Hi, we're going to build our own floor-mounted six-axis robot arm, delivered with a gripper. Our customers run car body shops, where people still lift pressed panels out of racks and into weld fixtures all day. Plan for 450 a year.

It has to carry 30 kg at the tool flange, gripper included, with the load's centre up to 150 mm ahead of the flange and 150 mm off its axis. I want at least 1.8 m from the base axis to the wrist centre, and no dead sector: it must be able to turn through the full circle. The cells are planned with axis speeds, from base to flange, of 140, 126, 140, 260, 245 and 322 degrees a second. The panels weigh up to 15 kg and have an opening 588 mm across to pick them up by. They mustn't drop if power or air fails. The tool should turn 300 degrees each way without winding up its hose. If one of the three big axes runs away at full speed with the rated load, something mechanical must stop it. Replacing a part afterwards is fine.

What's given: the tool flange is ISO 9409-1-100-6-M8, because customers will fit other tools too. The control cabinet exists and stands apart. It has six servo amplifiers at 600 V, and 24 V for brakes and signals. Air is 6 bar. The floor is concrete, and whatever we fix to it has to stay inside 1.25 m square. The whole thing, gripper and floor fixings included, should stay under 950 kg for the customers' cranes. It works indoors in dust, above clean panels, so nothing may drip.

---

**1. What the panel work asks of each axis**

The load's centre can lie 320 mm ahead of the wrist centre (170 to the flange plus 150) and 150 to the side, so 353 mm away.

- Wrist tilt (A5) and roll (A4): 30 kg x 9.81 x 0.353 m = 104 N m.
- Flange (A6): 30 x 9.81 x 0.15 = 44 N m.
- Elbow (A3): 30 x 9.81 x 1.19 m = 350 N m, plus arm and wrist.
- Shoulder (A2): 30 x 9.81 x 2.04 m = 600 N m. With the links' own weight I estimate 2,100 N m.

**2. Reach with the elbow still bent**

A jointed arm can't move outward once it is straight. I set the shoulder 350 out from the base axis, the link at 850, and the wrist 820 along and 145 across from the elbow, which is 833 direct. Full reach is 350 + 850 + 833 = 2,033 mm. At 1.8 m the elbow is still bent by about 60 degrees.

**3. A link on one side only**

A forked link would have to straddle the shoulder and its motor, more than 500 mm. A single link beside the shoulder needs a joint that carries tilting moment by itself. Cycloidal reducers with their own main bearings do that, so A1 to A3 need no other joint bearing.

**4. Shoulder torque without a counterbalance**

| Axis | Motor | Ratio | Rated / peak, N m |
|---|---|---|---|
| A1 | 18 N m | 147 | 2,100 / 5,500 |
| A2 | 18 N m | 184 | 2,650 / 6,500 |
| A3 | 8 N m | 147 | 940 / 2,800 |
| A4, A5 | 2.6 N m | 81, 80 | 150 / 390 |
| A6 | 2.6 N m | 50 | 95 / 280 |

The big axes are rated at motor torque x ratio x 0.8; the wrist's figures are its reducers' ratings. With A1's first stage, A2 would give 2,110 N m and have no reserve. A 15-tooth pinion instead of 18 gives 184:1 from the same reducer, and saves a balancing spring or cylinder.

The carriers of A1 and A2 are held by 15 M16 on a 140 circle: 15 x 130 kN x 0.115 x 0.07 m = 15,700 N m by friction. A3 has nine on 92, for 6,200 N m. They bear on a steel ring, since the arm is aluminium.

**5. A full circle with a hard stop**

A fixed stop takes its own width and the lug's out of the circle. I let the stop slide 144 mm on a 40 rod. At the lug's radius of about 320 this adds 26 degrees and the widths take 11, so the column turns ±187 degrees to contact and ±185 in use.

Rubber would throw the arm back. Crush cartridges of aluminium honeycomb stop it at an even force: an estimated 1,400 J at 32 kN is 44 mm of the 49 available on A1. That holds with the motor off: one still driving at its peak adds 5,500 / 0.32 m = 17 kN, and the cartridge would run out. A2 and A3 have smaller ones. They are renewed after a hit.

**6. Wrist motors behind the elbow**

Three 5 kg motors at the wrist would add about 250 N m at the shoulder. Some 350 mm behind the elbow they add about 75, and they help to balance the arm. The price is three nested tubes, 40 x 34, 30 x 24 and 20 x 10. Two are driven by belts and the inner one directly. As a beam on supports 804 apart, the inner tube whirls at 4,200 rpm; at A6's full speed it runs at 2,683. Sliding splines at the front let the whole wrist unplug.

**7. Turning the drive into the wrist**

A4's strain wave reducer sits at the wrist's root, inside a crossed-roller ring that carries the wrist. Bevel gears and a belt in each fork cheek lead on to A5 and A6. At peak torque A6's belt pulls 280 / 50 / 0.7 / 0.032 m = 250 N of the 270 allowed, so the belts are 15 wide. The 0.7 is an assumed efficiency, to be confirmed with the reducer's maker; below 0.65 they must be wider. Each bevel shaft has a cartridge with two bearings, and a shim under it sets the mesh.

**8. Iron below, aluminium above**

Base and column are ductile iron: they are stiff, and their weight loads neither shoulder nor elbow. Link, arm, belt housing, fork and swivel housing are A356, since iron would weigh 2.6 times as much where the shoulder must lift it.

**9. A gripper that keeps its hold**

Two fixed fingers and one swinging jaw hook outward into the opening. Their shanks stand 286 and 302 from the flange axis, together 588. A 32 bore cylinder at 6 bar pushes 480 N on a lever of 90. Without current the valve keeps the jaw spread, and a non-return valve in the cylinder's port holds the pressure if a hose fails. A rotary feed-through carries air and signals, so A6 doesn't wind the hose.

**10. Cables through a turning base**

Each motor has its own power and resolver cable. They lie in a slack loop 1,260 long inside the base drum, rise through a slot in the column and, for the arm's motors, pass through the hollow link. A sheet partition in the junction box parts the motor contacts from the resolver board.

**Making, at 450 a year**

- Castings: sand moulds with cores, then milled and bored at the joint faces. The volume is low and the hollows are deep.
- Pinions, bevels and splined shafts: turned and toothed. Those in 16MnCr5 are case-hardened and ground on their fits.
- Cartridges, wrist root, lantern, tool flange: turned, then drilled.
- Tubes: ground hollow shafting or tube, sawn and grooved.
- Pulleys: turned, grooves milled.
- Floor plates, sheet covers, junction box, drum, gripper plates: cut by laser, then drilled, bent or rolled where needed.
- Bought: motors with brakes, reducers, bearings, belts, rollers, seals, cartridges, connectors, cylinder, valve and feed-through.

**Assembly and service**

1. Bolt the base to the four floor plates, on its two pins, and anchor the plates.
2. Fit the stop, the A1 reducer, the column and the A1 motor.
3. Hang the link with the A2 reducer, bolt A3's to the link, then hang the arm on it. Each motor follows its joint.
4. Build the belt housing with its two tubes on the bench and slide it in. Add the side motors, then the inner tube and its motor. Belts go on through covered windows.
5. Build and shim the wrist on the bench, plug it on and fasten it with ten M6. It comes off the same way.
6. Lay the harness, close box and drum, fill with oil, zero each axis with its gauge cartridge, and mount the gripper.

**Check against the brief**

- 30 kg at the stated centre: met for holding at A4 to A6 (about 115 of 150 N m with the head's own weight, 44 of 95). A2 and A3 also carry the arm, and A2 needs an estimated 2,100 of 2,650; to be tested.
- Reach 1.8 m: met, 2,033 mm.
- Full circle: met, 370 degrees.
- Axis speeds: to be tested. A2's motor must turn at 3,860 rpm. Lifting at full stretch and full speed takes 2,100 x 2.2 / 0.8 = 5.8 kW from a 3.8 kW motor, so only for short moves. Whether the cells allow that is open: I need their work cycle from the buyer to work out the motor's mean load, and a larger motor if it is too high.
- Panel of 15 kg: met by estimate. Gripper and feed-through weigh about 13 kg and leave 17.
- Opening of 588 mm: met.
- Holding without power or air: to be tested.
- Tool turning 300 degrees: met, ±350 at A6. A4 still winds the hose between arm and wrist, and how far it may turn with the hose on is to be tested.
- Runaway of the big axes: open, and to be tested. A2's cartridge has the least in hand, an estimated 35 of 38 mm. Against a motor at its peak, A2 keeps only 42 kN x 0.195 m - 6,500 = 1,690 N m and A3 16 kN x 0.187 m - 2,800 = 190, less than the weight they carry. The cartridges must be stronger, or the buyer must confirm that the cabinet cuts the motor before contact. A4 and A6 have no hard stop.
- Tool flange: met, with six M8 on 100, a 63 pilot and an 8 mm pin hole.
- 600 V, 24 V and 6 bar: met, as motors, brakes, valve and cylinder are chosen for them.
- Floor space: met, 1,050 x 1,110 mm.
- Mass under 950 kg: met by estimate at about 820 kg, but 9% over my own budget of 754.
- Dust and drips: lip seals, O-rings and sealed plugs; to be tested.

design.py (build123d, millimetres) builds the pieces and their assembly, and ends with product, the parts list, where each made piece names the folder of its shop programs. Its other words: bodies: what moves as one, the first standing still; joins: how the copies of a body hold; joints: a tree, each at 0 in the pose drawn; stops: copies that meet at the end of a range; loops: pins that close a linkage; couples: gears, screws, belts and cables; followers: pushed along until they touch; order: each copy with the way it comes from, and how far; show: about six seconds of the product at work; stands: false if it is held, hung or bolted down; mounted: what a wall, door or bench holds; pushed: stays until it is moved on; yearly: how many are made in a year; spec: the ratings, loads, sizes and flows of such a product; drives: what moves each axis; tools: tool points with their payload; harnesses: wires and cables with their ends, holds and runs, cut to length. Part 1 of 5:

FILE: design.py
import math
from collections import defaultdict, namedtuple
from functools import cache

from build123d import *


# ---------------------------------------------------------------- axes
A2_OUT, A2_UP, LINK_LENGTH, ARM_OFFSET, FOREARM, HAND = 350, 815, 850, 145, 820, 170
POSE = {"A1": 2, "A2": -117, "A3": 84, "A4": 0, "A5": 35, "A6": 0}
TRAVEL = {"A1": (-185, 185), "A2": (-135, 35), "A3": (-120, 158), "A4": (-350, 350), "A5": (-119, 119), "A6": (-350, 350)}
OVERRUN = 2  # degrees from the end of the travel to the buffers
FLOOR_PLATE = 20

BASE = Pos(0, 0, FLOOR_PLATE)
COLUMN = BASE * Rot(0, 0, POSE["A1"])
LINK = COLUMN * Pos(0, -A2_OUT, A2_UP) * Rot(POSE["A2"] + 90, 0, 0)
ARM = LINK * Pos(0, 0, LINK_LENGTH) * Rot(POSE["A3"], 0, 0)
SHAFTS = ARM * Pos(0, ARM_OFFSET, 0)
FORK = SHAFTS * Pos(0, 0, FOREARM) * Rot(0, 0, POSE["A4"])
SWIVEL = FORK * Rot(POSE["A5"], 0, 0)
FLANGE = SWIVEL * Pos(0, 0, HAND) * Rot(0, 0, POSE["A6"])
UNION_RING, UNION_COLLAR = 40, 18  # the rotary feed-through between flange and gripper
TOOL = FLANGE * Pos(0, 0, UNION_RING)

# ---------------------------------------------------------------- standards and fits
PITCH = {3: 0.5, 4: 0.7, 5: 0.8, 6: 1, 8: 1.25, 10: 1.5, 12: 1.75, 16: 2, 20: 2.5}
PLUG_PITCH = 1  # screw plugs, DIN 906
CLEAR = {3: 3.4, 4: 4.5, 5: 5.5, 6: 6.6, 8: 9, 10: 11, 12: 13.5, 16: 18, 20: 22}
CAP_HEAD = {3: (5.5, 2.5), 4: (7, 3), 5: (8.5, 4), 6: (10, 5), 8: (13, 6), 10: (16, 8), 12: (18, 10), 16: (24, 14)}  # ISO 4762: head, key
PLAY, TIGHT, RING_TIGHT = 0.04, 0.03, 0.0105  # off a spigot; on a pressed shaft; in a bearing ring
SEAT_PLAY, SPIGOT_PLAY = 0.02, 0.01  # motors and reducers: the middle of an H7 pilot and of their h6 spigot
WASHER_M6, SHIM = 1.6, 0.5
SLOT_FLOAT = 0.5  # of a second dowel in its slot, each way
SPLINE_MODULE, SPLINE_PLAY, SPLINE_FLANK = 0.5, 0.03, 0.75  # involute splines, centred on their tips and greased
RUN_OUT, HOB_RUN_OUT = 5, 8  # behind a blind keyway or spline; behind a shaft's spline
GAUGE_REACH, GAUGE_GAP = 27, 2  # on every axis: from a gauge cartridge's seat to its notch, and from its nose
DRAFT = math.tan(math.radians(1.5))
UP = (Align.CENTER, Align.CENTER, Align.MIN)

Holes = namedtuple("Holes", "face at d depth kind", defaults=["drill"])  # kind: drill, tap, tap through, ream, spot, step, notch
Seat = namedtuple("Seat", "face d depth lead", defaults=[0.8])  # a bored recess with its lead-in chamfer
Slot = namedtuple("Slot", "face width depth")  # for a second dowel, along its face's x
Key = namedtuple("Key", "width height length sunk")  # DIN 6885
Round = namedtuple("Round", "outside bore grooves inner_grooves", defaults=[(), (), ()])  # a turned piece: (r, z) rising; grooves (d, from, to)
Clip = namedtuple("Clip", "groove edge thickness")
SHAFT_CLIPS = {12: Clip(11.5, 16, 1), 15: Clip(14.3, 19, 1), 20: Clip(19.2, 22.7, 1.2), 30: Clip(29, 33.6, 1.5), 40: Clip(39, 43.6, 1.5)}  # 12, 15: DIN 471; the others: snap rings SW
BORE_CLIPS = {37: Clip(38, 33.4, 1.5), 47: Clip(48.2, 43.6, 1.5)}  # snap rings SB


# ---------------------------------------------------------------- sketch and feature helpers
def face(way, x=0, y=0, z=0):
    """The plane through a point that looks along an axis. On side faces the sketch runs along y and z."""
    normal = {"x": Vector(1, 0, 0), "y": Vector(0, 1, 0), "z": Vector(0, 0, 1)}[way[1]] * (1 if way[0] == "+" else -1)
    return Plane((x, y, z), (0, normal.X, 0) if way[1] == "x" else (1, 0, 0), normal)


def back(plane, by=0):
    """The opposite face, so far behind."""
    return Plane(plane.origin - plane.z_dir * by, plane.x_dir, -plane.z_dir)


def polar(radius, angle, about=(0, 0)):
    return about[0] + radius * math.cos(math.radians(angle)), about[1] + radius * math.sin(math.radians(angle))


def radial(radius, angle, z):
    """The plane that touches a cylinder about z; its x runs along the cylinder."""
    return Plane((*polar(radius, angle), z), (0, 0, 1), (*polar(1, angle), 0))


def ring(circle, count, about=(0, 0)):
    return [polar(circle / 2, (k + 0.5) * 360 / count, about) for k in range(count)]


def grid(xs, ys):
    return [(x, y) for x in xs for y in ys]


def oblong(x0, x1, y0, y1, radius=0):
    return [(x0, y0, radius), (x1, y0, radius), (x1, y1, radius), (x0, y1, radius)]


def square(size, radius=0):
    return oblong(-size / 2, size / 2, -size / 2, size / 2, radius)


def both_sides(half):
    """An outline from its right half, which rises."""
    return [*half, *[(-p[0], *p[1:]) for p in reversed(half)]]


def corners(points):
    """Each corner of an outline (x, y, radius), with the ways in and out and the angle between them."""
    for k, p in enumerate(points):
        here = Vector(*p[:2])
        into = (here - Vector(*points[k - 1][:2])).normalized()
        out = (Vector(*points[(k + 1) % len(points)][:2]) - here).normalized()
        yield here, into, out, math.atan2(into.cross(out).Z, into.dot(out)), p[2] if len(p) > 2 else 0


def grown(points, by):
    """The outline moved outward."""
    hand = math.copysign(1, sum(c[3] for c in corners(points)))
    moved = []
    for here, into, out, turn, radius in corners(points):
        at = here + Vector(into.Y + out.Y, -into.X - out.X) * (hand * by / (1 + math.cos(turn)))
        moved.append((at.X, at.Y, radius and max(radius + by * hand * math.copysign(1, turn), 0.5)))
    return moved


def outline(points):
    """The face inside an outline with rounded corners."""
    bends, edges = [], []
    for here, into, out, turn, radius in corners(points):
        leg = radius * math.tan(abs(turn) / 2)
        crown = here + (out - into).normalized() * (radius / math.cos(turn / 2) - radius) if radius else None
        bends.append((here - into * leg, crown, here + out * leg))
    for (start, crown, end), following in zip(bends, bends[1:] + bends[:1]):
        if crown is not None:
            edges.append(Edge.make_three_point_arc(start, crown, end))
        if (following[0] - end).length > 1e-5:
            edges.append(Edge.make_line(end, following[0]))
    return Face(Wire(edges))


def prism(points, z0, z1, on=Plane.XY, mode=Mode.ADD):
    extrude(on.offset(z0) * outline(points), abs(z1 - z0), dir=on.z_dir * math.copysign(1, z1 - z0), mode=mode)


def layered(points, layers, on=Plane.XY, mode=Mode.ADD):
    """A loft through one outline at several heights: (z, inset)."""
    loft([on.offset(z) * outline(grown(points, -inset)) for z, inset in layers], ruled=len(layers) == 2, mode=mode)


def drafted(points, z0, z1, on=Plane.XY, mode=Mode.ADD):
    layered(points, [(z0, 0), (z1, abs(z1 - z0) * DRAFT)], on, mode)


def revolved(points, on=Plane.XY, mode=Mode.ADD):
    """A section (r, z, radius) revolved about the plane's normal."""
    revolve(Plane(on.origin, on.x_dir, -on.y_dir) * outline(points), Axis(on.origin, on.z_dir), mode=mode)


def discs(d, z0, z1, on=Plane.XY, at=((0, 0),), mode=Mode.ADD):
    with Locations(*[on.location * Pos(x, y, min(z0, z1)) for x, y in at]):
        Cylinder(d / 2, abs(z1 - z0), align=UP, mode=mode)


def sleeve(bore, d, z0, z1, on=Plane.XY, mode=Mode.ADD):
    revolved(oblong(bore / 2, d / 2, z0, z1), on, mode)


def ridged(on, z):
    """Draft on an end face, both ways from a parting at x = 0."""
    prism([(0, z), *both_sides([(120, z - 120 * DRAFT), (120, z + 10)])], -300, 300, Plane(on.origin, on.x_dir, -on.y_dir), Mode.SUBTRACT)


def hexagon(flats):
    return [polar(flats / math.sqrt(3), 60 * k) for k in range(6)]


def stepped(start, *steps, lead=0.5, inside=False):
    """The line (r, z) of a shaft or bore through steps (d, up to z), with a chamfer on each outer corner."""
    sign, line = -1 if inside else 1, []
    for k, (d, end) in enumerate(steps):
        r, edge = d / 2, d / 2 - sign * lead
        line += [(edge, start), (r, start + lead)] if k == 0 or sign * (d - steps[k - 1][0]) > 0 else [(r, start)]
        line += [(r, end - lead), (edge, end)] if k == len(steps) - 1 or sign * (d - steps[k + 1][0]) > 0 else [(r, end)]
        start = end
    return line


def turned(shape, on=Plane.XY):
    """A turned body. A bore that ends on the axis is blind."""
    low, high, bore = shape.outside[0][1], shape.outside[-1][1], list(shape.bore)
    below = [(0, low)] if not bore or bore[0][1] > low else []
    above = [(0, high)] if not bore or bore[-1][1] < high else []
    revolved([*shape.outside, *above, *reversed(bore), *below], on)
    for d, z0, z1 in shape.grooves:
        sleeve(d, d + 40, z0, z1, on, Mode.SUBTRACT)
    for d, z0, z1 in shape.inner_grooves:
        discs(d, z0, z1, on, mode=Mode.SUBTRACT)


def clip_groove(clip, z, side=1):
    """The groove of a retaining ring that bears on the face at z, from above or below."""
    return clip.groove, *sorted((z, z + side * (clip.thickness + 0.1)))


def o_ring_groove(d, z):
    """In a spigot, for a cord of 2."""
    return d - 3.2, z - 1.35, z + 1.35


def dowelled(pins):
    """In a piece that goes onto two dowels: a reamed hole locates it, and a slot that points at this hole clocks it."""
    first, second = (pins.face.from_local_coords(tuple(p)) for p in pins.at)
    return pins._replace(at=pins.at[:1]), Slot(Plane(second, second - first, pins.face.z_dir), pins.d + SEAT_PLAY, pins.depth)


def slot_outline(slot):
    r = slot.width / 2
    return oblong(-r - SLOT_FLOAT, r + SLOT_FLOAT, -r, r, r)


def machined(*features):
    for f in features:
        if isinstance(f, Slot):
            prism(slot_outline(f), -f.depth, 0, f.face, Mode.SUBTRACT)
            continue
        if isinstance(f, Seat):
            r = f.d / 2
            mouth = [(r, -f.lead), (r + f.lead, 0)] if f.lead else [(r, 0)]
            revolved([(0, 0), (0, -f.depth), (r, -f.depth), *mouth], f.face, Mode.SUBTRACT)
            continue
        discs(f.d, -f.depth, 0, f.face, f.at, Mode.SUBTRACT)
        if f.kind == "tap":
            discs(round(f.d - PITCH[f.d] + 0.01, 1), -f.depth - 3 * PITCH[f.d], 0, f.face, f.at, Mode.SUBTRACT)
        if f.kind in ("step", "notch"):
            revolved([(0, -f.depth), (f.d / 2, -f.depth), (0, -f.depth - 0.3 * f.d)], f.face.shift_origin(f.face.from_local_coords(tuple(f.at[0]))), Mode.SUBTRACT)


def key_outline(key):
    return oblong(-key.length / 2, key.length / 2, -key.width / 2, key.width / 2, key.width / 2)


def key_seat(key, shaft, z):
    prism(key_outline(key), -key.sunk, 1, radial(shaft / 2, 0, z), Mode.SUBTRACT)


def keyway_top(key, shaft):
    return shaft / 2 + key.height - key.sunk + 0.2


def keyway(key, shaft, z0, z1):
    prism(oblong(0, keyway_top(key, shaft), -key.width / 2, key.width / 2), z0, z1, mode=Mode.SUBTRACT)


def keyway_relief(key, shaft, z):
    """The undercut into which a blind keyway runs out."""
    return round(2 * keyway_top(key, shaft) + 1.5), z, z + RUN_OUT


def flank(module, teeth, backlash, count=5):
    """Points (radius, angle from the tooth's middle) up a 20 degree involute flank."""
    pitch, pressure = module * teeth / 2, math.radians(20)
    base = pitch * math.cos(pressure)
    low = max(base, pitch - 1.25 * module)
    half = (math.pi * module - 2 * backlash) / (4 * pitch) + math.tan(pressure) - pressure
    radii = [low + (pitch + module - low) * (k / (count - 1)) ** 1.5 for k in range(count)]
    return [(r, math.degrees(half - math.tan(math.acos(base / r)) + math.acos(base / r))) for r in radii]


def spur_outline(module, teeth, backlash):
    """A spur gear's face, with a tooth on +x."""
    side, root, step, edges = flank(module, teeth, backlash, 3), module * (teeth / 2 - 1.25), 360 / teeth, []
    foot = side[0][1]
    for at in (k * step for k in range(teeth)):
        rising, falling = [polar(r, at - a) for r, a in side], [polar(r, at + a) for r, a in reversed(side)]
        edges += [Edge.make_three_point_arc(*rising), Edge.make_line(rising[-1], falling[0]), Edge.make_three_point_arc(*falling)]
        gap = [falling[-1], polar(root, at + foot), polar(root, at + step - foot), polar(side[0][0], at + step - foot)]
        edges += [Edge.make_line(p, q) for p, q in zip(gap, gap[1:]) if math.dist(p, q) > 1e-6]
    return Face(Wire(edges))


def spline_teeth(d):
    return round(d / SPLINE_MODULE) - 2


def spline_bore(d):
    return d - 2 * SPLINE_FLANK


def spline_relief(d, z):
    return d - 2.4, z, z + HOB_RUN_OUT


def splined(d, z0, z1):
    """The spline on a shaft."""
    with BuildPart(mode=Mode.PRIVATE) as gaps:
        discs(d + 1, z0, z1)
        extrude(Plane.XY.offset(z0) * spur_outline(SPLINE_MODULE, spline_teeth(d), SPLINE_PLAY), z1 - z0, mode=Mode.SUBTRACT)
    add(gaps.part, mode=Mode.SUBTRACT)


def hub_spline(d):
    """The outline that is broached for it in a hub."""
    teeth = spline_teeth(d)
    side = flank(SPLINE_MODULE, teeth, 0, 3)
    return [polar(r + SPLINE_PLAY, 360 * k / teeth + hand * a) for k in range(teeth) for hand in (-1, 1) for r, a in side[::-hand]]


# ---------------------------------------------------------------- drives: sizes
# Motor flanges and shaft ends to IEC 60072.
Motor = namedtuple("Motor", "name size diagonal body cap length spigot circle bolt shaft shaft_length key plug kg rating")
MAIN_MOTOR = Motor("Main", 188, 240, 236, 154, 292, 180, 215, 12, 32, 58, Key(10, 8, 36, 5), 23, 26, "3.8 kW 18 Nm at standstill 11 A")
ELBOW_MOTOR = Motor("Elbow", 140, 186, 196, 140, 260, 130, 165, 10, 24, 50, Key(8, 7, 28, 4), 23, 13, "2.5 kW 8 Nm 6 A")
WRIST_MOTOR = Motor("Wrist", 96, 120, 140, 90, 180, 80, 100, 6, 19, 40, Key(6, 6, 22, 3.5), 17, 5, "1 kW 2.6 Nm 3 A")
MOTOR_FLANGE, MOTOR_SPIGOT, KEY_START = 14, 6, 10
CENTRE_THREADS = {"Main": (8, 30), "Elbow": (8, 22), "Wrist": (6, 16)}  # in the shaft's end

# Cycloidal reducers. Along a joint, z is 0 at the carrier's face and runs away from the motor.
Cyclo = namedtuple("Cyclo", "name carrier body flange flange_from case_circle case_bolts carrier_circle carrier_bolts bolt bolt_length module motor kg rating stage sun")
MAIN = Cyclo("Main", 245, 284, 325, 72, 305, 16, 140, 15, 12, 55, 1.5, MAIN_MOTOR, 44, "size 320, 3136 Nm", "Main", 18)  # 146.7:1
SHOULDER_DRIVE = MAIN._replace(stage="Shoulder", sun=15)  # the same reducer with a slower first stage, 184:1
ELBOW = Cyclo("Elbow", 204, 240, 280, 80, 260, 20, 92, 9, 10, 35, 1.25, ELBOW_MOTOR, 26, "size 160, 1568 Nm", "Elbow", 18)  # 146.7:1
CASE_FROM, CASE_SEAT, CASE_END, MOTOR_SEAT = 12, 97, 112, -117
CARRIER_PILOT, CARRIER_WALL, WELL_FLOOR, SUMP = 8, 27, 30, 30
RING_PINS, STAGE_TEETH, BACKLASH = 40, 84, 0.08  # the teeth of sun and crank gear together
CARRIER_BOLT, CARRIER_PIN, CLAMP_RING, CLAMP_RING_D = 16, 12, 6, 116  # by friction alone the bolts pass 15700 Nm on A1 and A2, 6200 on A3
CRANK_GEAR, SUN_FACE, PINION_HUB = (99, 111), (96, 114), (-110, -44)
CARRIER_X, A1_CARRIER = -75, 400
LINK_FACE = CARRIER_X - CASE_SEAT
A1_JOINT = face("-z", z=A1_CARRIER)
A2_JOINT = face("-x", CARRIER_X, -A2_OUT, A2_UP)
A3_JOINT = face("-x", CARRIER_X)

CarrierSide = namedtuple("CarrierSide", "pilot passage bolts pin spots motor_pilot motor_bolts")
CaseSide = namedtuple("CaseSide", "pilot bolts")


def carrier_side(size, joint):
    """What is machined in the casting between a reducer's carrier and its motor. In the aluminium arm the bolts bear on a steel ring."""
    motor, seat, bolts = size.motor, back(joint, -MOTOR_SEAT), ring(size.carrier_circle, size.carrier_bolts)
    floor, sunk = back(joint, WELL_FLOOR + 3), WELL_FLOOR + 3 - CARRIER_WALL
    return CarrierSide(Seat(joint.offset(CARRIER_PILOT), size.carrier + SEAT_PLAY, CARRIER_PILOT),
                       Seat(joint, 44, WELL_FLOOR + 1, 0),
                       Holes(joint, bolts, CLEAR[CARRIER_BOLT], WELL_FLOOR + 1),
                       Holes(joint, [(size.carrier // 2 - 22, 0)], CARRIER_PIN, 16, "ream"),
                       Seat(floor, CLAMP_RING_D + 2, sunk, 0) if size is ELBOW else Holes(floor, bolts, CAP_HEAD[CARRIER_BOLT][0] + 2, sunk, "spot"),
                       Seat(seat, motor.spigot + SEAT_PLAY, MOTOR_SPIGOT + 2),
                       Holes(seat, ring(motor.circle, 4), motor.bolt, 25, "tap"))


def case_side(size, seat):
    """What is machined in the casting that takes a reducer's case."""
    engaged = size.bolt_length - (CASE_SEAT - size.flange_from)
    return CaseSide(Seat(seat, size.body + SEAT_PLAY, CASE_END - CASE_SEAT + 1), Holes(seat, ring(size.case_circle, size.case_bolts), size.bolt, engaged + 3, "tap"))


def motor_well(size, joint):
    """The hollows that are cast on both sides of a carrier's wall."""
    r = size.carrier / 2 - 3
    revolved([(0, 3), (r - 0.5, 3), (r, CARRIER_PILOT + 4), (0, CARRIER_PILOT + 4)], joint, Mode.SUBTRACT)
    r = size.motor.spigot / 2 - 3
    revolved([(0, -WELL_FLOOR), (r - 2.5, -WELL_FLOOR, 3), (r, MOTOR_SEAT - 5), (0, MOTOR_SEAT - 5)], joint, Mode.SUBTRACT)


def oil_sump(size, seat):
    r = size.body / 2 - 3
    revolved([(0, -SUMP), (r - 1.5, -SUMP, 4), (r, 5), (0, 5)], seat, Mode.SUBTRACT)


# Hose clamps to DIN 3015: the bore runs along y of the face that they stand on.
Clamp = namedtuple("Clamp", "name bore width height pitch")
HOSE_CLAMP, LOOM_CLAMP = Clamp("Hose clamp half", 48, 86, 68, 66), Clamp("Loom clamp half", 34, 70, 48, 52)
BRANCH_CLAMP, CLAMP_DEPTH = Clamp("Branch clamp half", 25, 58, 43, 40), 30
LINE_CLIP, BRANCH_CLIP, CLIP_BAND, CLIP_REACH = 13, 18, 1.5, 19  # DIN 3016
BUFFER_D, BUFFER_HEIGHT, LUG_HALF, BUFFER_X = 40, 25, 20, -135
# The crash dampers are cartridges of aluminium honeycomb, which crush by 70% at an even force and don't bulge
DAMPER_HEIGHT, A2_LUG_HALF = 55, 25
DAMPER_REACH = A2_LUG_HALF + DAMPER_HEIGHT
A3_BUFFER_HEIGHT = 40  # A3's buffers are such cartridges too
BUFFER_REACH = LUG_HALF + A3_BUFFER_HEIGHT
CENTRE = [(0, 0)]


def clamp_holes(clamp, on, kind="tap", depth=15):
    return Holes(on, grid((-clamp.pitch / 2, clamp.pitch / 2), [0]), 6, depth, kind)


def notch(on, at=(0, 0)):
    """At an axis's zero, the probe pushes the gauge cartridge's pin into this mark."""
    return Holes(on, [at], 3, 0.5, "notch")


def beside(angle, radius, offset):
    """A point so far to the left of a ray."""
    return polar(offset, angle + 90, polar(radius, angle))


# ---------------------------------------------------------------- base frame
FOOT = both_sides([(150, -552, 20), (322, -345, 60), (335, -300, 10), (418, -268, 15), (420, 50, 40), (300, 290, 200), (140, 420, 40)])
FOOT_WELL = both_sides([(160, -478, 15), (185, -468, 10), (300, -328, 60), (352, -140, 100), (352, 60, 100), (270, 255, 150), (115, 350, 60)])
FOOT_WINDOW = [(192, -440, 4), (288, -322, 10), (300, -245, 4), (192, -335, 6)]
FOOT_HEIGHT, FOOT_FLOOR, FOOT_RIM, FOOT_RELIEF, FOOT_FRONT = 35, 26, 70, 3, -550
FOOT_GAPS = [oblong(-68, 68, -570, -532, 5), oblong(170, 440, -520, -284, 5), oblong(-440, -170, -520, -284, 5)]  # the rim is relieved between the bolt pads
LIFTING_LUGS = [((354, -265), (64, 30), 78), ((386, 64), (34, 36), 54)]  # middle, size, height
LIFTING_THREADS = [Holes(face("+z", z=top), grid((-x, x), [y]), 16, 28, "tap") for (x, y), _, top in LIFTING_LUGS]  # for four swivel eyebolts
FRONT_BOLTS, SIDE_BOLTS, REAR_BOLTS = grid((-108, 108), [-516]), grid((-392, 392), (-200, 10)), grid((-108, 108), [386])
FRONT_PIN, REAR_PIN = (0, FRONT_BOLTS[0][1]), (0, REAR_BOLTS[0][1])
FOOT_SPOTS = Holes(face("+z", z=FOOT_HEIGHT), FRONT_BOLTS + SIDE_BOLTS + REAR_BOLTS, 42, 2, "spot")
FOOT_BOLTS = Holes(FOOT_SPOTS.face, FOOT_SPOTS.at, CLEAR[20], FOOT_HEIGHT + 1)
FOOT_DRAINS = Holes(face("+z", z=FOOT_FLOOR), ring(456, 8) + ring(600, 12)[:8] + ring(600, 12)[10:], 8, FOOT_FLOOR)
FOOT_PINS = Holes(face("-z"), [(x, -y) for x, y in (FRONT_PIN, REAR_PIN)], 16, 22, "ream")
PEDESTAL_TOP, PEDESTAL_R = A1_CARRIER - CASE_SEAT, 170
BASE_SEAT = case_side(MAIN, face("+z", z=PEDESTAL_TOP))
BASE_DRAIN = Holes(radial(PEDESTAL_R + 1, 0, PEDESTAL_TOP - SUMP + 8), CENTRE, 10, 36, "tap through")
DRUM_R, DRUM_SHEET, DRUM_Z, DRUM_ARC = 365, 2, (56, 444), (-59, 89.5)
DRUM_SCREW_Z, DRUM_SCREW_ANGLES, DRUM_BEAD, DRUM_BEAD_Z = (134, 366), (-57, 87.5), 10, 400
DRUM_BOLTS = [Holes(radial(DRUM_R, a, 0), grid(DRUM_SCREW_Z, [0]), 6, 12, "tap") for angle in DRUM_SCREW_ANGLES for a in (angle, 180 - angle)]
PORCH_Y, PORCH_WALL, PORCH_TOP, PORCH_HALF, PORCH_INSIDE = -410, 14, 398, 182, 160
PORCH_CHEEK = [(138, PORCH_Y), (150, PORCH_Y, 4), (PORCH_HALF, -388, 6), (PORCH_HALF, -290, 4), (PORCH_INSIDE, -290, 4), (PORCH_INSIDE, -385, 6), (148, PORCH_Y + PORCH_WALL), (138, PORCH_Y + PORCH_WALL)]
PORCH_SHELF, SHELF_Z = oblong(-PORCH_INSIDE - 2, PORCH_INSIDE + 2, PORCH_Y + PORCH_WALL - 1, -294), (346, 360)  # it ties the cheeks together under the stop
CABLE_WINDOW, PANEL_WINDOW = oblong(-132, -8, 273, 339, 15), oblong(-112, 112, 75, 232, 15)
PORCH = face("-y", y=PORCH_Y)
BOX_BOLTS = Holes(PORCH, grid((-146, -12, 12, 146), (262, 390)), 5, 10, "tap")
EARTH_BOLT = Holes(PORCH, [(-85, 261)], 6, 12, "tap")
BONDING_THREAD = Holes(Plane((-166, -399, 200), (0, 0, 1), (-11, -16, 0)), CENTRE, 8, 10, "tap")  # for the cell's earth conductor
PARTITION_BOLTS = Holes(PORCH, grid([-76], (368, 386)), 5, 10, "tap")
PANEL_BOLTS = Holes(PORCH, grid((-132, 132), (52, 226)), 5, 10, "tap")
STOP_Z, STOP_ROD, GUIDE_ROD, STOP_TOP = 392, 40, 16, 421
STOP_AT, GUIDE_AT = (-330, STOP_Z), (-372, 406)
STOP_BORES = [Holes(face(way, x, *at), CENTRE, d, PORCH_HALF - PORCH_INSIDE + 1, kind)
              for at, d, kind in ((STOP_AT, STOP_ROD, "spot"), (GUIDE_AT, GUIDE_ROD, "ream")) for way, x in (("+x", PORCH_HALF), ("-x", -PORCH_HALF))]
A1_NOTCH = notch(face("+z", z=DRUM_Z[1] - 2), (0, DRUM_R - 10))  # on the rear post
BASE_CLAMP = clamp_holes(LOOM_CLAMP, face("+z", -250, 0, FOOT_FLOOR + 8))


def base_casting(stock=0):
    with BuildPart() as part:
        for z in (-stock, FOOT_HEIGHT):
            drafted(FOOT, FOOT_RELIEF, z)
        split(bisect_by=face("+y", y=FOOT_FRONT - stock), keep=Keep.TOP)
        for relief in (grown(FOOT, -FOOT_RIM), *FOOT_GAPS):
            drafted(relief, -5, FOOT_RELIEF, mode=Mode.SUBTRACT)
        drafted(FOOT_WELL, FOOT_HEIGHT + 1, FOOT_FLOOR, mode=Mode.SUBTRACT)
        for side in (1, -1):
            for z in (-5, FOOT_FLOOR + 1):
                layered([(side * x, y, r) for x, y, r in FOOT_WINDOW], [(z, 0), (FOOT_RELIEF, 0.7)], mode=Mode.SUBTRACT)
            for (x, y), (length, width), height in LIFTING_LUGS:
                drafted(oblong(-length / 2, length / 2, -width / 2, width / 2, 6), FOOT_RELIEF, height, face("+z", side * x, y))
        top, ceiling = PEDESTAL_TOP + stock, PEDESTAL_TOP - SUMP - 14
        revolved([(0, 5), (205, 5), (205, FOOT_FLOOR - 1), (PEDESTAL_R + 8, FOOT_FLOOR + 2, 14), (PEDESTAL_R, top), (0, top)])
        revolved([(0, -5), (163, -5), (155, ceiling - 25, 20), (135, ceiling, 20), (0, ceiling)], mode=Mode.SUBTRACT)
        oil_sump(MAIN, BASE_SEAT.pilot.face)
        drafted(oblong(-40, 40, -18, 18, 8), -16, 0, BASE_CLAMP.face)
        # The porch carries the junction box, the trailing stop and the drum's front edges.
        prism(oblong(-140, 140, PORCH_Y, PORCH_Y + PORCH_WALL), 5, PORCH_TOP)
        for side in (1, -1):
            prism([(side * p[0], *p[1:]) for p in PORCH_CHEEK], 5, DRUM_Z[1] - 2)
        prism(PORCH_SHELF, *SHELF_Z)
        prism(oblong(-190, 190, -318, -280), STOP_TOP, DRUM_Z[1], mode=Mode.SUBTRACT)
        prism(oblong(-PORCH_INSIDE + 4, PORCH_INSIDE - 4, PORCH_Y - 1, -370), PORCH_TOP, DRUM_Z[1], mode=Mode.SUBTRACT)
        for window in (CABLE_WINDOW, PANEL_WINDOW):
            prism(window, 1, -PORCH_WALL - 1, PORCH, Mode.SUBTRACT)
        for start, arc, height in ((-60.5, 6, 374), (-125.5, 6, 374), (84, 12, DRUM_Z[1] - 2)):
            post = Plane((0, 0, 0), (*polar(1, start), 0), (*polar(1, start - 90), 0))
            revolve(post * outline(oblong(DRUM_R - 20, DRUM_R, 5, height)), Axis.Z, arc)
    return part.part


def make_base_frame():
    with BuildPart() as part:
        add(base_casting())
        machined(*BASE_SEAT, FOOT_SPOTS, FOOT_BOLTS, FOOT_PINS, FOOT_DRAINS, BASE_CLAMP, BASE_DRAIN, *LIFTING_THREADS)
        machined(BOX_BOLTS, EARTH_BOLT, BONDING_THREAD, PARTITION_BOLTS, PANEL_BOLTS, *DRUM_BOLTS, *STOP_BORES, A1_NOTCH)
    return part.part


# ---------------------------------------------------------------- rotating column
SKIRT_R, SKIRT_UNDER, SKIRT_TOP, DECK_R, DECK = 450, 450, 461, 378, 464
SHOULDER = face("+x", 0, -A2_OUT, A2_UP)
BARREL_R, BARREL_LEFT, BARREL_WALL = 280, -158, 10
BARREL = [(226, -460), (226, BARREL_R, 215), (-BARREL_R, BARREL_R, BARREL_R), (-BARREL_R, -190, BARREL_R), (62, -328, 30), (62, -460)]
BARREL_CROWN = [(BARREL_LEFT, 9), (-30, 0), (100, 7), (230, 20)]
BARREL_RIM = Plane((144, -A2_OUT, A2_UP), z_dir=(1, -0.125, 0.13))
NICK_ANGLES, NICK, NICK_DEPTH = (48, 125, 215), oblong(-132, 54, -29, 29, 28), 13
NICK_RADII = (270, BARREL_R, BARREL_R)
BARREL_RIB, BARREL_RIB_AT = [(120, CARRIER_X), (300, CARRIER_X), (300, 160), (140, 36), (120, 36)], Plane(SHOULDER.origin, (0, 1, 1), (0, 1, -1))
BARREL_THREAD = Holes(Plane(SHOULDER.from_local_coords((*polar(BARREL_R - 3, 116), -110)), (1, 0, 0), (0, *polar(1, 116))), CENTRE, 8, 12, "tap through")
COLLAR_R, COLLAR_RIM = 194, Plane((0, 0, 660), z_dir=(-0.35, 0.75, 1))
A2_LUG_R, A2_LUG_ANGLE = 195, 100  # with the link upright
CABLE_SLOT = [(30, 205, 20), (30, 292, 20), (-85, 292, 10), (-85, 470), (-145, 470), (-145, 205, 20)]
SLOT_COVER = oblong(-178, -52, 300, 408, 10)
SLOT_BOLTS = Holes(face("+z", z=DECK + 2), grid((-163, -67), (335, 392)), 6, 19, "tap through")
A1_LUG, A1_LUG_UNDER, A1_LUG_PAD = oblong(-18, 18, 298, 340, 3), STOP_TOP + 3, oblong(-56, 56, 294, 341, 15)  # it meets the trailing stop 19 degrees off its rods at most
COLUMN_A1, COLUMN_A2 = carrier_side(MAIN, A1_JOINT), carrier_side(MAIN, A2_JOINT)
SLOT_CLAMP = clamp_holes(LOOM_CLAMP, Plane((-40, CABLE_SLOT[0][1] + 50 * DRAFT, DECK + 10), (1, 0, 0), (0, 1, DRAFT)))
DECK_CLAMP = clamp_holes(HOSE_CLAMP, face("+z", -322, 70, DECK), "tap through", 17)
COLLAR_CLIP = Holes(Plane((*polar(212, 45), 585), (1, 1, 0), (0, 0, 1)), CENTRE, 6, 13, "tap")
COLUMN_FILLER = Holes(face("+y", 0, 101.5, 490), CENTRE, 10, 18, "tap through")
A1_GAUGE = Holes(A1_NOTCH.face.offset(GAUGE_REACH), A1_NOTCH.at, 8, 20, "tap through")
COLUMN_EYES = Holes(face("+z", z=DECK), [*grid((-265, 265), [-215]), (110, 330)], 12, 15, "tap through")  # for eyebolts
DECK_DRAINS = Holes(face("+z", z=DECK), [*grid((-155, 155), (-30, 50)), *grid((-262, 262), [-130]), (230, 200)], 6.6, 16)
LUG_FOOT, LUG_TOP = -162, -110
A2_GAUGE = Holes(SHOULDER.offset(LUG_TOP + GAUGE_REACH), [polar(A2_LUG_R + 10, A2_LUG_ANGLE)], 8, 25, "tap through")  # reached through a hole of the web


def stop_recess():
    """The room for the A2 reducer, with the arc in which the link's dampers swing."""
    first, last = 90 + A2_LUG_ANGLE + TRAVEL["A2"][0] - OVERRUN, 90 + A2_LUG_ANGLE + TRAVEL["A2"][1] + OVERRUN
    arc = [(*polar(237, first + (last - first) * k / 8), 200) for k in range(9)]
    hub = [(*polar(182, last + (360 + first - last) * k / 5), 60) for k in range(1, 5)]
    return [(*beside(first, 170, -DAMPER_REACH), 4), (*beside(first, 222, -DAMPER_REACH), 5), *arc,
            (*beside(last, 222, DAMPER_REACH), 5), (*beside(last, 170, DAMPER_REACH), 4), *hub]


def shoulder_barrel(stock):
    nicks = [Plane(SHOULDER.from_local_coords(polar(r, a)), (1, 0, 0), (0, *polar(1, a))) for r, a in zip(NICK_RADII, NICK_ANGLES)]
    with BuildPart() as room:
        layered(grown(BARREL, -BARREL_WALL), [(BARREL_LEFT + BARREL_WALL, 8), *BARREL_CROWN[1:-1], (235, 21)], SHOULDER)
        for nick in nicks:
            layered(grown(NICK, 12), [(0, 0), (-NICK_DEPTH - BARREL_WALL, 16)], nick, Mode.SUBTRACT)
        prism(grown(stop_recess(), 22), BARREL_LEFT, -96, SHOULDER, Mode.SUBTRACT)
        prism(square(900), CARRIER_X - 2, CARRIER_X + 10, SHOULDER, Mode.SUBTRACT)
        discs(364, BARREL_LEFT, CARRIER_X, SHOULDER, mode=Mode.SUBTRACT)
        discs(52, CARRIER_X - 5, CARRIER_X + 15, SHOULDER, [polar(216, a) for a in (20, A2_LUG_ANGLE, 170, 255, 295, 340)])
        revolved([(0, 0), (150, 0), (112, -WELL_FLOOR), (0, -WELL_FLOOR)], A2_JOINT, Mode.SUBTRACT)
        prism(square(202, 40), 0, MOTOR_SEAT - stock, A2_JOINT, Mode.SUBTRACT)
        prism(BARREL_RIB, -BARREL_WALL / 2, BARREL_WALL / 2, BARREL_RIB_AT, Mode.SUBTRACT)
    with BuildPart() as part:
        layered(BARREL, BARREL_CROWN, SHOULDER)
        add(room.part, mode=Mode.SUBTRACT)
        split(bisect_by=BARREL_RIM, keep=Keep.BOTTOM)
        split(bisect_by=Plane.XY.offset(SKIRT_UNDER + 5), keep=Keep.TOP)
        prism(stop_recess(), BARREL_LEFT - 1, -107, SHOULDER, Mode.SUBTRACT)
        discs(338, BARREL_LEFT - 1, CARRIER_X - 2, SHOULDER, mode=Mode.SUBTRACT)
        discs(MAIN.carrier + 24, 0, CARRIER_PILOT + stock, A2_JOINT)
        discs(22, -16, 0, A2_GAUGE.face, A2_GAUGE.at)
        motor_well(MAIN, A2_JOINT)
        for nick in nicks:
            layered(NICK, [(4, -3), (-7, 6), (-NICK_DEPTH, 19)], nick, Mode.SUBTRACT)
    return part.part


def column_casting(stock=0):
    with BuildPart() as collar:
        revolved([(COLLAR_R - 18, DECK - 4), (252, DECK - 4), (COLLAR_R + 8, DECK + 14, 45), (COLLAR_R, 860), (COLLAR_R - 9, 860)])
        split(bisect_by=COLLAR_RIM, keep=Keep.BOTTOM)
        split(bisect_by=face("+y", y=BARREL[0][0] - A2_OUT - 16), keep=Keep.TOP)
    with BuildPart() as part:
        hub = A1_CARRIER - CARRIER_PILOT - stock
        revolved([(0, hub), (134, hub), (136, SKIRT_UNDER, 10), (SKIRT_R, SKIRT_UNDER), (SKIRT_R - 0.2, SKIRT_TOP, 4),
                  (DECK_R + 3, SKIRT_TOP), (DECK_R, DECK, 3), (0, DECK)])
        drafted(square(204, 40), DECK - 2, A1_CARRIER - MOTOR_SEAT + stock)
        motor_well(MAIN, A1_JOINT)
        add(collar.part)
        drafted(oblong(-20, 15, -15, 15, 8), DECK - 585, 0, COLLAR_CLIP.face)
        add(shoulder_barrel(stock))
        layered(A1_LUG_PAD, [(SKIRT_UNDER + 1, -3), (SKIRT_UNDER - 6, 0)])
        drafted(A1_LUG, SKIRT_UNDER - 5, A1_LUG_UNDER)
        revolved([(0, -8), (14, -8), (11, 0), (0, 0)], A1_GAUGE.face.shift_origin((*A1_GAUGE.at[0], A1_GAUGE.face.origin.Z)))
        drafted(grown(SLOT_COVER, 2), SKIRT_TOP - 2, SLOT_BOLTS.face.origin.Z)
        drafted(oblong(-82, 2, 180, 215, 6), DECK - 2, DECK + 28)
        drafted(CABLE_SLOT, DECK + 60, SKIRT_UNDER - 1, mode=Mode.SUBTRACT)
    return part.part


def make_rotating_column():
    with BuildPart() as part:
        add(column_casting())
        machined(*COLUMN_A1, *COLUMN_A2, SLOT_BOLTS, SLOT_CLAMP, DECK_CLAMP, COLUMN_FILLER, A1_GAUGE, A2_GAUGE, COLUMN_EYES, DECK_DRAINS, COLLAR_CLIP, BARREL_THREAD)
    return part.part


# ---------------------------------------------------------------- link arm
HUB_R, HEAD_R, LINK_WALL, LINK_PARTING = 205, 156, 15, -204
LINK_SIDE = both_sides([(HUB_R, -HUB_R, HUB_R), (HUB_R, 110, 700), (134, 560, 900), (HEAD_R, 790, 600), (HEAD_R, LINK_LENGTH + HEAD_R, HEAD_R)])
LINK_LAYERS = [[(LINK_FACE - 4, 26), (-180, 12), (-190, 3), (LINK_PARTING, 0)], [(LINK_PARTING, 0), (-345, 5)], [(-345, 5), (-385, 19), (-414, 46), (-427, 84)]]
LINK_ROOM = [(LINK_FACE - 4 - LINK_WALL, 14), (-215, 1), (-280, 3), (-340, 6), (-385, 22), (-412, 66)]
LOWER_SCOOP = [(-440, 42), (-362, 18, 150), (-280, -40, 40), (-274, -260), (-440, -260)]
UPPER_SCOOP = [(-440, 610), (-440, 1060), (-308, 1060), (-330, 800, 400), (-372, 690, 200)]
SCOOPS = [(LOWER_SCOOP, Plane.XZ.rotated((20, 0, 0))), (UPPER_SCOOP, Plane.XZ)]
HEAD_BEAD = [(0, -310), (HEAD_R - 14, -310), (HEAD_R - 4, -302, 8), (HEAD_R - 4, -278, 6), (HEAD_R - 14, -270), (0, -270)]
HEAD_BEAD_AT = face("+x", z=LINK_LENGTH + 10)  # set off toward the crown, so that it runs out at both flanks
LINK_A2, LINK_A3 = case_side(MAIN, face("+x", LINK_FACE)), case_side(ELBOW, face("+x", LINK_FACE, 0, LINK_LENGTH))
LINK_PADS, SUMP_BACK = (331, 298), LINK_FACE - SUMP - 14
A3_LUG_R = 187
LINK_LUGS = [[(*beside(A2_LUG_ANGLE, along, across), radius) for along, across, radius in oblong(A2_LUG_R - 23, A2_LUG_R + 23, -A2_LUG_HALF, A2_LUG_HALF, 4)],
             oblong(-LUG_HALF, LUG_HALF, LINK_LENGTH - 246, LINK_LENGTH - A3_LUG_R + 26, 4)]
LINK_DAMPERS = [Holes(Plane((BUFFER_X, *beside(A2_LUG_ANGLE, A2_LUG_R, side * A2_LUG_HALF)), (1, 0, 0), (0, *polar(side, A2_LUG_ANGLE + 90))), CENTRE, 10, 14, "tap") for side in (1, -1)]
LINK_BUFFERS = [Holes(face(way, BUFFER_X, y, LINK_LENGTH - A3_LUG_R), CENTRE, 10, 14, "tap") for way, y in (("+y", LUG_HALF), ("-y", -LUG_HALF))]
A3_GAUGE_R = 228
LINK_NOTCHES = [notch(face("+x", LUG_TOP), at) for at in (A2_GAUGE.at[0], (0, LINK_LENGTH - A3_GAUGE_R))]  # A2 at -90, A3 at 90
LINK_CLAMP = clamp_holes(HOSE_CLAMP, face("-x", -340, 0, 665))
LINK_PLUGS = Holes(face("-x", SUMP_BACK), [(-90, -60), (90, -60), (0, LINK_LENGTH - 80), (0, LINK_LENGTH + 80)], 10, 15, "tap through")


@cache
def link_skin():
    with BuildPart() as part:
        for layers in LINK_LAYERS:
            layered(LINK_SIDE, layers, Plane.YZ)
    return part.part


@cache
def link_room():
    with BuildPart() as part:
        layered(grown(LINK_SIDE, -LINK_WALL), LINK_ROOM, Plane.YZ)
        for seat, r in ((LINK_A2, LINK_PADS[0] / 2), (LINK_A3, HEAD_R)):
            discs(2 * r, SUMP_BACK - LINK_FACE, 0, seat.pilot.face, mode=Mode.SUBTRACT)
        prism(oblong(-48, 48, -11, 11, 8), LINK_CLAMP.face.origin.X - LINK_FACE, 0, LINK_CLAMP.face, Mode.SUBTRACT)
    return part.part


def link_block(stock=0):
    """The link before it is hollowed."""
    with BuildPart() as part:
        add(link_skin())
        revolved(HEAD_BEAD, HEAD_BEAD_AT)
        for size, seat, r in ((MAIN, LINK_A2, LINK_PADS[0] / 2), (ELBOW, LINK_A3, LINK_PADS[1] / 2)):
            revolved([(0, -26), (r + 1, -26), (r, stock), (0, stock)], seat.pilot.face)
            oil_sump(size, seat.pilot.face)
        for lug in LINK_LUGS:
            drafted(grown(lug, 4), LINK_FACE - 10, LUG_FOOT + stock, Plane.YZ)
            layered(lug, [(LUG_FOOT, -1.1 * stock), (LUG_TOP, -0.7 * stock)], Plane.YZ)
    return part.part


def make_link_arm():
    with BuildPart() as part:
        add(link_block())
        add(link_room(), mode=Mode.SUBTRACT)
        for scoop, on in SCOOPS:
            prism(scoop, -300, 300, on, Mode.SUBTRACT)
        machined(*LINK_A2, *LINK_A3, *LINK_DAMPERS, *LINK_BUFFERS, LINK_CLAMP, LINK_PLUGS, *LINK_NOTCHES)
    return part.part


# ---------------------------------------------------------------- arm housing
ARM_REAR, ARM_FRONT, ARM_WALL, ARM_LEFT = -170, 491, 12, CARRIER_X - CARRIER_PILOT
# Sections along the arm: z, belly, back, left, right, fullness left, fullness right.
ARM_ROWS = [(-166, -40, 226, 76, 80, 3.4, 3.0), (-110, -118, 230, 78, 87, 3.8, 3.0), (-55, -152, 232, 79, 91, 4.0, 3.0), (0, -162, 233, 79, 92, 4.0, 3.0),
            (60, -151, 232, 79, 91, 3.9, 3.0), (120, -120, 230, 78, 87, 3.5, 2.8), (180, -76, 227, 76, 82, 3.0, 2.6), (240, -26, 224, 74, 77, 2.6, 2.4),
            (300, 20, 222, 73, 75, 2.3, 2.2), (360, 52, 221, 74, 75, 2.1, 2.1), (420, 65, 223, 77, 77, 2.0, 2.0), (478, 65, 225, 80, 80, 2.0, 2.0)]
WRIST_FLANGE, WRIST_CIRCLE, ROOT_SPIGOT, REAR_PILOT = 176, 162, 120, 76
ARM_A3 = carrier_side(ELBOW, A3_JOINT)
ARM_NOSE, ARM_TAIL = face("+z", 0, ARM_OFFSET, ARM_FRONT), face("-z", 0, ARM_OFFSET, ARM_REAR)
NOSE_PILOT, NOSE_PIN = Seat(ARM_NOSE, ROOT_SPIGOT + SEAT_PLAY, 7), Holes(ARM_NOSE, [(WRIST_CIRCLE / 2, 0)], 6, 11, "ream")
NOSE_SLOT = Slot(face("+z", WRIST_CIRCLE / 2, ARM_OFFSET, ARM_FRONT), NOSE_PIN.d + SEAT_PLAY, NOSE_PIN.depth)  # it points at the pilot, so the wrist's dowel sets the angle only
NOSE_BOLTS = Holes(ARM_NOSE, [polar(WRIST_CIRCLE / 2, middle + 20 * k) for middle in (90, 270) for k in range(-2, 3)], 6, 15, "tap")  # above and below the fork, where a straight driver passes it
TAIL_PILOT, TAIL_BOLTS = Seat(ARM_TAIL, REAR_PILOT, 7), Holes(ARM_TAIL, ring(97, 6), 8, 17, "tap")
ARM_SIDE = face("-x", ARM_LEFT)
MOTOR_POCKET = 200
# Screw plugs, sunk in both walls, close the holes by which the arm is held for machining: (y, z, x of the right and the left plug)
FIXTURE_HOLES, PLUG_SUNK = [(175, -110, 74, -70), (180, 40, 75, -69), (170, 230, 65, -64), (-45, 156, 67, -64)], 12
ARM_PLUGS = [Holes(face(way, x[k], y, z).offset(PLUG_SUNK), CENTRE, 10, 30, "tap through") for k, way in enumerate(("+x", "-x")) for y, z, *x in FIXTURE_HOLES]
PLUG_FLAT = square(14, 6)  # a cast recess at each plug gives the drill a square start on the curved wall
BELLY_RIB = [(-115, 124), (-155, 66, 140), (-167, 4, 120), (-157, -32), (-154, 10), (-144, 60)]
SHELF, SHELF_FACE = oblong(34, 58, 180, 318, 6), oblong(58, 95, 212, 340, 10)
ELBOW_CLAMP = clamp_holes(HOSE_CLAMP, Plane((-137, SHELF[1][0], 270), (0.5, 0, math.sqrt(0.75)), (0, 1, 0)))
BACK_CLAMP = clamp_holes(BRANCH_CLAMP, face("+y", 0, 240, -10))
DRESS_CLAMP = clamp_holes(BRANCH_CLAMP, face("-x", ARM_LEFT, ARM_OFFSET - 5, 431).rotated((20, 0, 0)))
VALVE_BOLTS = Holes(face("-x", ARM_LEFT, ARM_OFFSET + 9, 320), grid((-14, 14), [0]), 4, 10, "tap")
GAUGE_ARM_BOLTS, GAUGE_ARM_PINS = Holes(ARM_SIDE, [(129, -4.5), (141, 4.5)], 5, 12, "tap"), Holes(ARM_SIDE, [(128, 5.5), (142, -5.5)], 4, 7, "ream")


def arm_section(row, wall):
    z, belly, top, left, right, *fullness = row
    points = []
    for c, s in (polar(1, k * 15) for k in range(24)):
        half, power = right if c > 0 else left, (sum(fullness) + c * abs(c) * (fullness[1] - fullness[0])) / 2
        reach = (abs(c) ** power + abs(s) ** power) ** (-1 / power)
        points.append(Vector((half - wall) * c * reach, (top + belly) / 2 + ((top - belly) / 2 - 1.2 * wall) * s * reach, z))
    return Face(Wire([Edge.make_spline(points[6:] + points[:6], periodic=True, parameters=list(range(25)))]))

def arm_stop():
    """The block that the link's buffers meet at both ends of A3."""
    folded, stretched = 270 - TRAVEL["A3"][1] - OVERRUN, 270 - TRAVEL["A3"][0] + OVERRUN
    return [(*beside(folded, A3_LUG_R - 26, -BUFFER_REACH), 4), (*beside(stretched, A3_LUG_R - 26, BUFFER_REACH), 4),
            (*beside(stretched, A3_LUG_R + 16, BUFFER_REACH), 6), (*beside(folded, A3_LUG_R + 16, -BUFFER_REACH), 6)]


@cache
def arm_room():
    with BuildPart() as part:
        loft([arm_section(row, ARM_WALL) for row in ARM_ROWS])
        split(bisect_by=Plane.XY.offset(ARM_REAR + 24), keep=Keep.TOP)
        split(bisect_by=Plane.XY.offset(ARM_FRONT - 24), keep=Keep.BOTTOM)
        revolved([(0, 20), (150, 20), (146, -14, 6), (78, -WELL_FLOOR, 10), (76, -80, 8), (98, -86, 4), (112, MOTOR_SEAT + 8, 8), (114, -190), (0, -190)], A3_JOINT, Mode.SUBTRACT)
        prism(oblong(-ARM_OFFSET - 34, -ARM_OFFSET + 34, 305, 480, 8), -24, 0, ARM_SIDE, Mode.SUBTRACT)
        discs(ROOT_SPIGOT - 6, -40, 10, ARM_NOSE)
        discs(REAR_PILOT - 6, -40, 10, ARM_TAIL)
    return part.part


def arm_block(stock=0):
    """The arm before it is hollowed."""
    with BuildPart() as part:
        loft([arm_section(row, 0) for row in ARM_ROWS])
        split(bisect_by=Plane.YZ.offset(WRIST_FLANGE / 2), keep=Keep.BOTTOM)
        ridged(ARM_TAIL, -4.2)
        drafted(BELLY_RIB, 0, -14, Plane.YZ)
        revolved([(0, -50), (70, -50), (WRIST_FLANGE / 2, -22, 6), (WRIST_FLANGE / 2, 2 * stock), (0, 2 * stock)], ARM_NOSE)
        revolved([(0, -10), (68, -10), (66, 0), (64, 2 * stock), (0, 2 * stock)], ARM_TAIL)
        for end in (ARM_NOSE, ARM_TAIL) if stock else ():
            ridged(end, 1.8 * stock)
        revolved([(0, ARM_LEFT), (150, ARM_LEFT), (147, stock), (0, stock)], ARM_SIDE)
        for horn in (arm_stop(), SHELF):
            drafted(grown(horn, 3), 0, -164, Plane.YZ)
        if not stock:
            prism(SHELF_FACE, ARM_LEFT - 1, -170, Plane.YZ, Mode.SUBTRACT)
        drafted(oblong(-ARM_OFFSET - 36, -ARM_OFFSET + 36, 300, 468, 8), -40, 0, ARM_SIDE)
        layered(oblong(-48, 48, -26, 26, 14), [(-22, 0), (stock, 0.4 * (22 + stock))], BACK_CLAMP.face)
        r = MOTOR_POCKET / 2
        revolved([(0, MOTOR_SEAT - stock), (r - 5, MOTOR_SEAT - stock), (r - 4, MOTOR_SEAT + 1), (r, MOTOR_SEAT + 1), (r + 2, -180), (0, -180)], A3_JOINT, Mode.SUBTRACT)
        motor_well(ELBOW, A3_JOINT)
    return part.part


def plug_flats():
    for plug in ARM_PLUGS:
        layered(PLUG_FLAT, [(-PLUG_SUNK, 0), (0, -1)], plug.face, Mode.SUBTRACT)


def make_arm_housing():
    with BuildPart() as part:
        add(arm_block())
        add(arm_room(), mode=Mode.SUBTRACT)
        machined(*ARM_A3, NOSE_PILOT, NOSE_SLOT, NOSE_BOLTS, TAIL_PILOT, TAIL_BOLTS)
        machined(ELBOW_CLAMP, BACK_CLAMP, DRESS_CLAMP, VALVE_BOLTS, GAUGE_ARM_BOLTS, GAUGE_ARM_PINS, *ARM_PLUGS)
        plug_flats()
    return part.part


# ---------------------------------------------------------------- belt housing, about the A4 axis
BELT_CENTRES = {"A4": (-90, 120), "A5": (120, 90)}
BELT_ANGLES = {axis: math.degrees(math.atan2(y, x)) for axis, (x, y) in BELT_CENTRES.items()}
# An eccentric roller takes up each belt's spare teeth; roller: its place along and across the belt
Belt = namedtuple("Belt", "teeth width span spare roller roller_d throw")
REAR_BELT = Belt(44, 12, round(math.hypot(*BELT_CENTRES["A4"])), 2, (100, 27.6), 32, 2)
BELT_BOX = [(-72, -72, 50), (60, -72, 50), (196, 30, 40), (196, 164, 26), (10, 164, 20), (-20, 192, 20), (-162, 192, 26), (-162, 72, 40), (-72, 3, 30)]
BELT_FLOOR, BELT_BACK, BELT_WALL, MOTOR_PLATE, LANTERN = ARM_REAR - 14, -234, 13, 10, 66
BELT_FRONT, BELT_RIM, PLATE_BACK = face("+z", z=ARM_REAR - 2), face("-z", z=BELT_BACK), face("-z", z=BELT_BACK - MOTOR_PLATE)
# Before each motor pulley is a window, through which its belt is put on, tensioned and checked
BELT_WINDOW, WINDOW_COVER, WINDOW_SCREWS = oblong(82, 178, -28, 52, 16), oblong(74, 189, -40, 64, 32), [(120, -34), (130, 58), (183.5, 12)]
WINDOW_BOLTS = Holes(BELT_FRONT, [beside(angle, *at) for angle in BELT_ANGLES.values() for at in WINDOW_SCREWS], 5, 13, "tap through")
RIM_BOLTS = Holes(BELT_RIM, [(0, 65), (130, 11), (189, -100), (120, -157), (30, -157), (-90, -185), (-155, -120), (-65, 15)], 5, 14, "tap")
BELT_BOLTS = Holes(face("-z", z=BELT_FLOOR), TAIL_BOLTS.at, CLEAR[8], 20)
BELT_CLIPS = {"tail": Holes(Plane((55, BELT_BOX[3][1] - 35 * DRAFT, BELT_BACK + 35), (-1, 0, 0), (0, 1, DRAFT)), CENTRE, 6, 16, "tap through"),
              "side": Holes(Plane((138, 24, BELT_FRONT.origin.Z + 6), (-1, 0, 0), (0, 0, 1)), CENTRE, 6, 19, "tap through")}
BELT_SPOTS = Holes(face("-z", z=BELT_FLOOR), TAIL_BOLTS.at, 15, 3, "spot")
TUBE_SEAT, TUBE_PASSAGE = Seat(face("-z", z=BELT_FLOOR), 62, 12, 0.5), Seat(face("-z", z=BELT_FLOOR + 11), 57, 10, 0)
RETAINER_D, RETAINER_BOLTS = 81, Holes(TUBE_SEAT.face, ring(72, 3), 4, 9, "tap")


def belt_housing_casting(stock=0):
    with BuildPart() as part:
        drafted(BELT_BOX, BELT_BACK - stock, ARM_REAR - 10)
        layered(BELT_BOX, [(ARM_REAR - 10, (ARM_REAR - 10 - BELT_BACK + stock) * DRAFT), (ARM_REAR - 5, 4), (ARM_REAR - 2, 10)])
        revolved([(0, ARM_REAR - 4), (62, ARM_REAR - 4), (61, ARM_REAR + stock), (0, ARM_REAR + stock)])
        revolved([(0, -7), (11, -7), (9, 0), (0, 0)], BELT_CLIPS["side"].face)
        r = (REAR_PILOT - PLAY) / 2
        revolved([(0, ARM_REAR), (r + 1.2 * stock, ARM_REAR), (r + stock, ARM_REAR + 5 + stock), (0, ARM_REAR + 5 + stock)])
        drafted(grown(BELT_BOX, -BELT_WALL), BELT_BACK - 5, BELT_FLOOR, mode=Mode.SUBTRACT)
        discs(RETAINER_D, -2, stock, TUBE_SEAT.face)
        for angle in BELT_ANGLES.values():
            drafted(BELT_WINDOW, 1, BELT_FLOOR - ARM_REAR, BELT_FRONT.rotated((0, 0, angle)), Mode.SUBTRACT)
    return part.part


def make_belt_housing():
    with BuildPart() as part:
        add(belt_housing_casting())
        machined(TUBE_SEAT, TUBE_PASSAGE, RETAINER_BOLTS, WINDOW_BOLTS, RIM_BOLTS, BELT_BOLTS, BELT_SPOTS, *BELT_CLIPS.values())
    return part.part


# ---------------------------------------------------------------- wrist housings, about the wrist centre
# Strain wave reducers, size 32: z is 0 at the back of the flange and runs toward the output.
WAVE_FLANGE, WAVE_CIRCLE, WAVE_SPIGOT, WAVE_BODY, WAVE_OUTPUT = 138, 125, 110, 112, 90
WAVE_BACK, WAVE_FLANGE_TO, WAVE_BODY_TO, WAVE_FACE, WAVE_PILOT = -6, 12, 36, 40, 3
OUTPUT_BOLTS = {axis: Holes(Plane.XY, ring(circle, count), d, 15) for axis, circle, count, d in (("A4", 72, 16, 6), ("A5", 63, 16, 6), ("A6", 48, 8, 8))}  # they pass 1140, 870 and 690 Nm
# A4's unit has no bearing of its own: its case is the journal of the crossed-roller ring that carries the wrist.
# The outer ring stands proud of the root, so the cap's 16 screws squeeze it; a shim, ground to measure, nips the inner ring
A4_SPIGOT, A4_CIRCLE, A4_SHOULDER, A4_BODY, A4_BODY_TO, A4_CAP, A4_CAP_BORE = 92, 104, 127, WRIST_FLANGE - 2 * GAUGE_REACH, 26, 7.5, 141
CAP_GAP, A4_SHIM, A4_NIP = 0.5, 1, 0.03
BEARINGS = {"6001": (12, 28, 8), "6002": (15, 32, 9), "6904": (20, 37, 9), "61906": (30, 47, 9), "61808": (40, 52, 7), "61908": (40, 62, 12), "61820": (100, 125, 13), "12016": (120, 150, 16)}
LIP_SEALS = {14: (35, 7), 16: (24, 7), 40: (47, 4)}  # by their shafts
A4_JOURNAL, A4_RING, A4_RING_WIDTH = BEARINGS["12016"]
FORK_BASE, CROTCH, CHEEK_IN, CHEEK_FLOOR, CHEEK_OUT, COVER_DEPTH, CHEEK_RIM = -277, -124, 49, 64, 84, 24, 12
APEX = {"A5": -215, "A6": -205}  # where the cross shafts meet the drive shafts
CHEEK = both_sides([(52, -269, 40), (52, -71, 20), (87, -36, 86.5), (87, 87, 86.5)])
CARTRIDGE_D, CARTRIDGE_FLANGE, CARTRIDGE_CIRCLE, CARTRIDGE_END = 48, 70, 59, 70
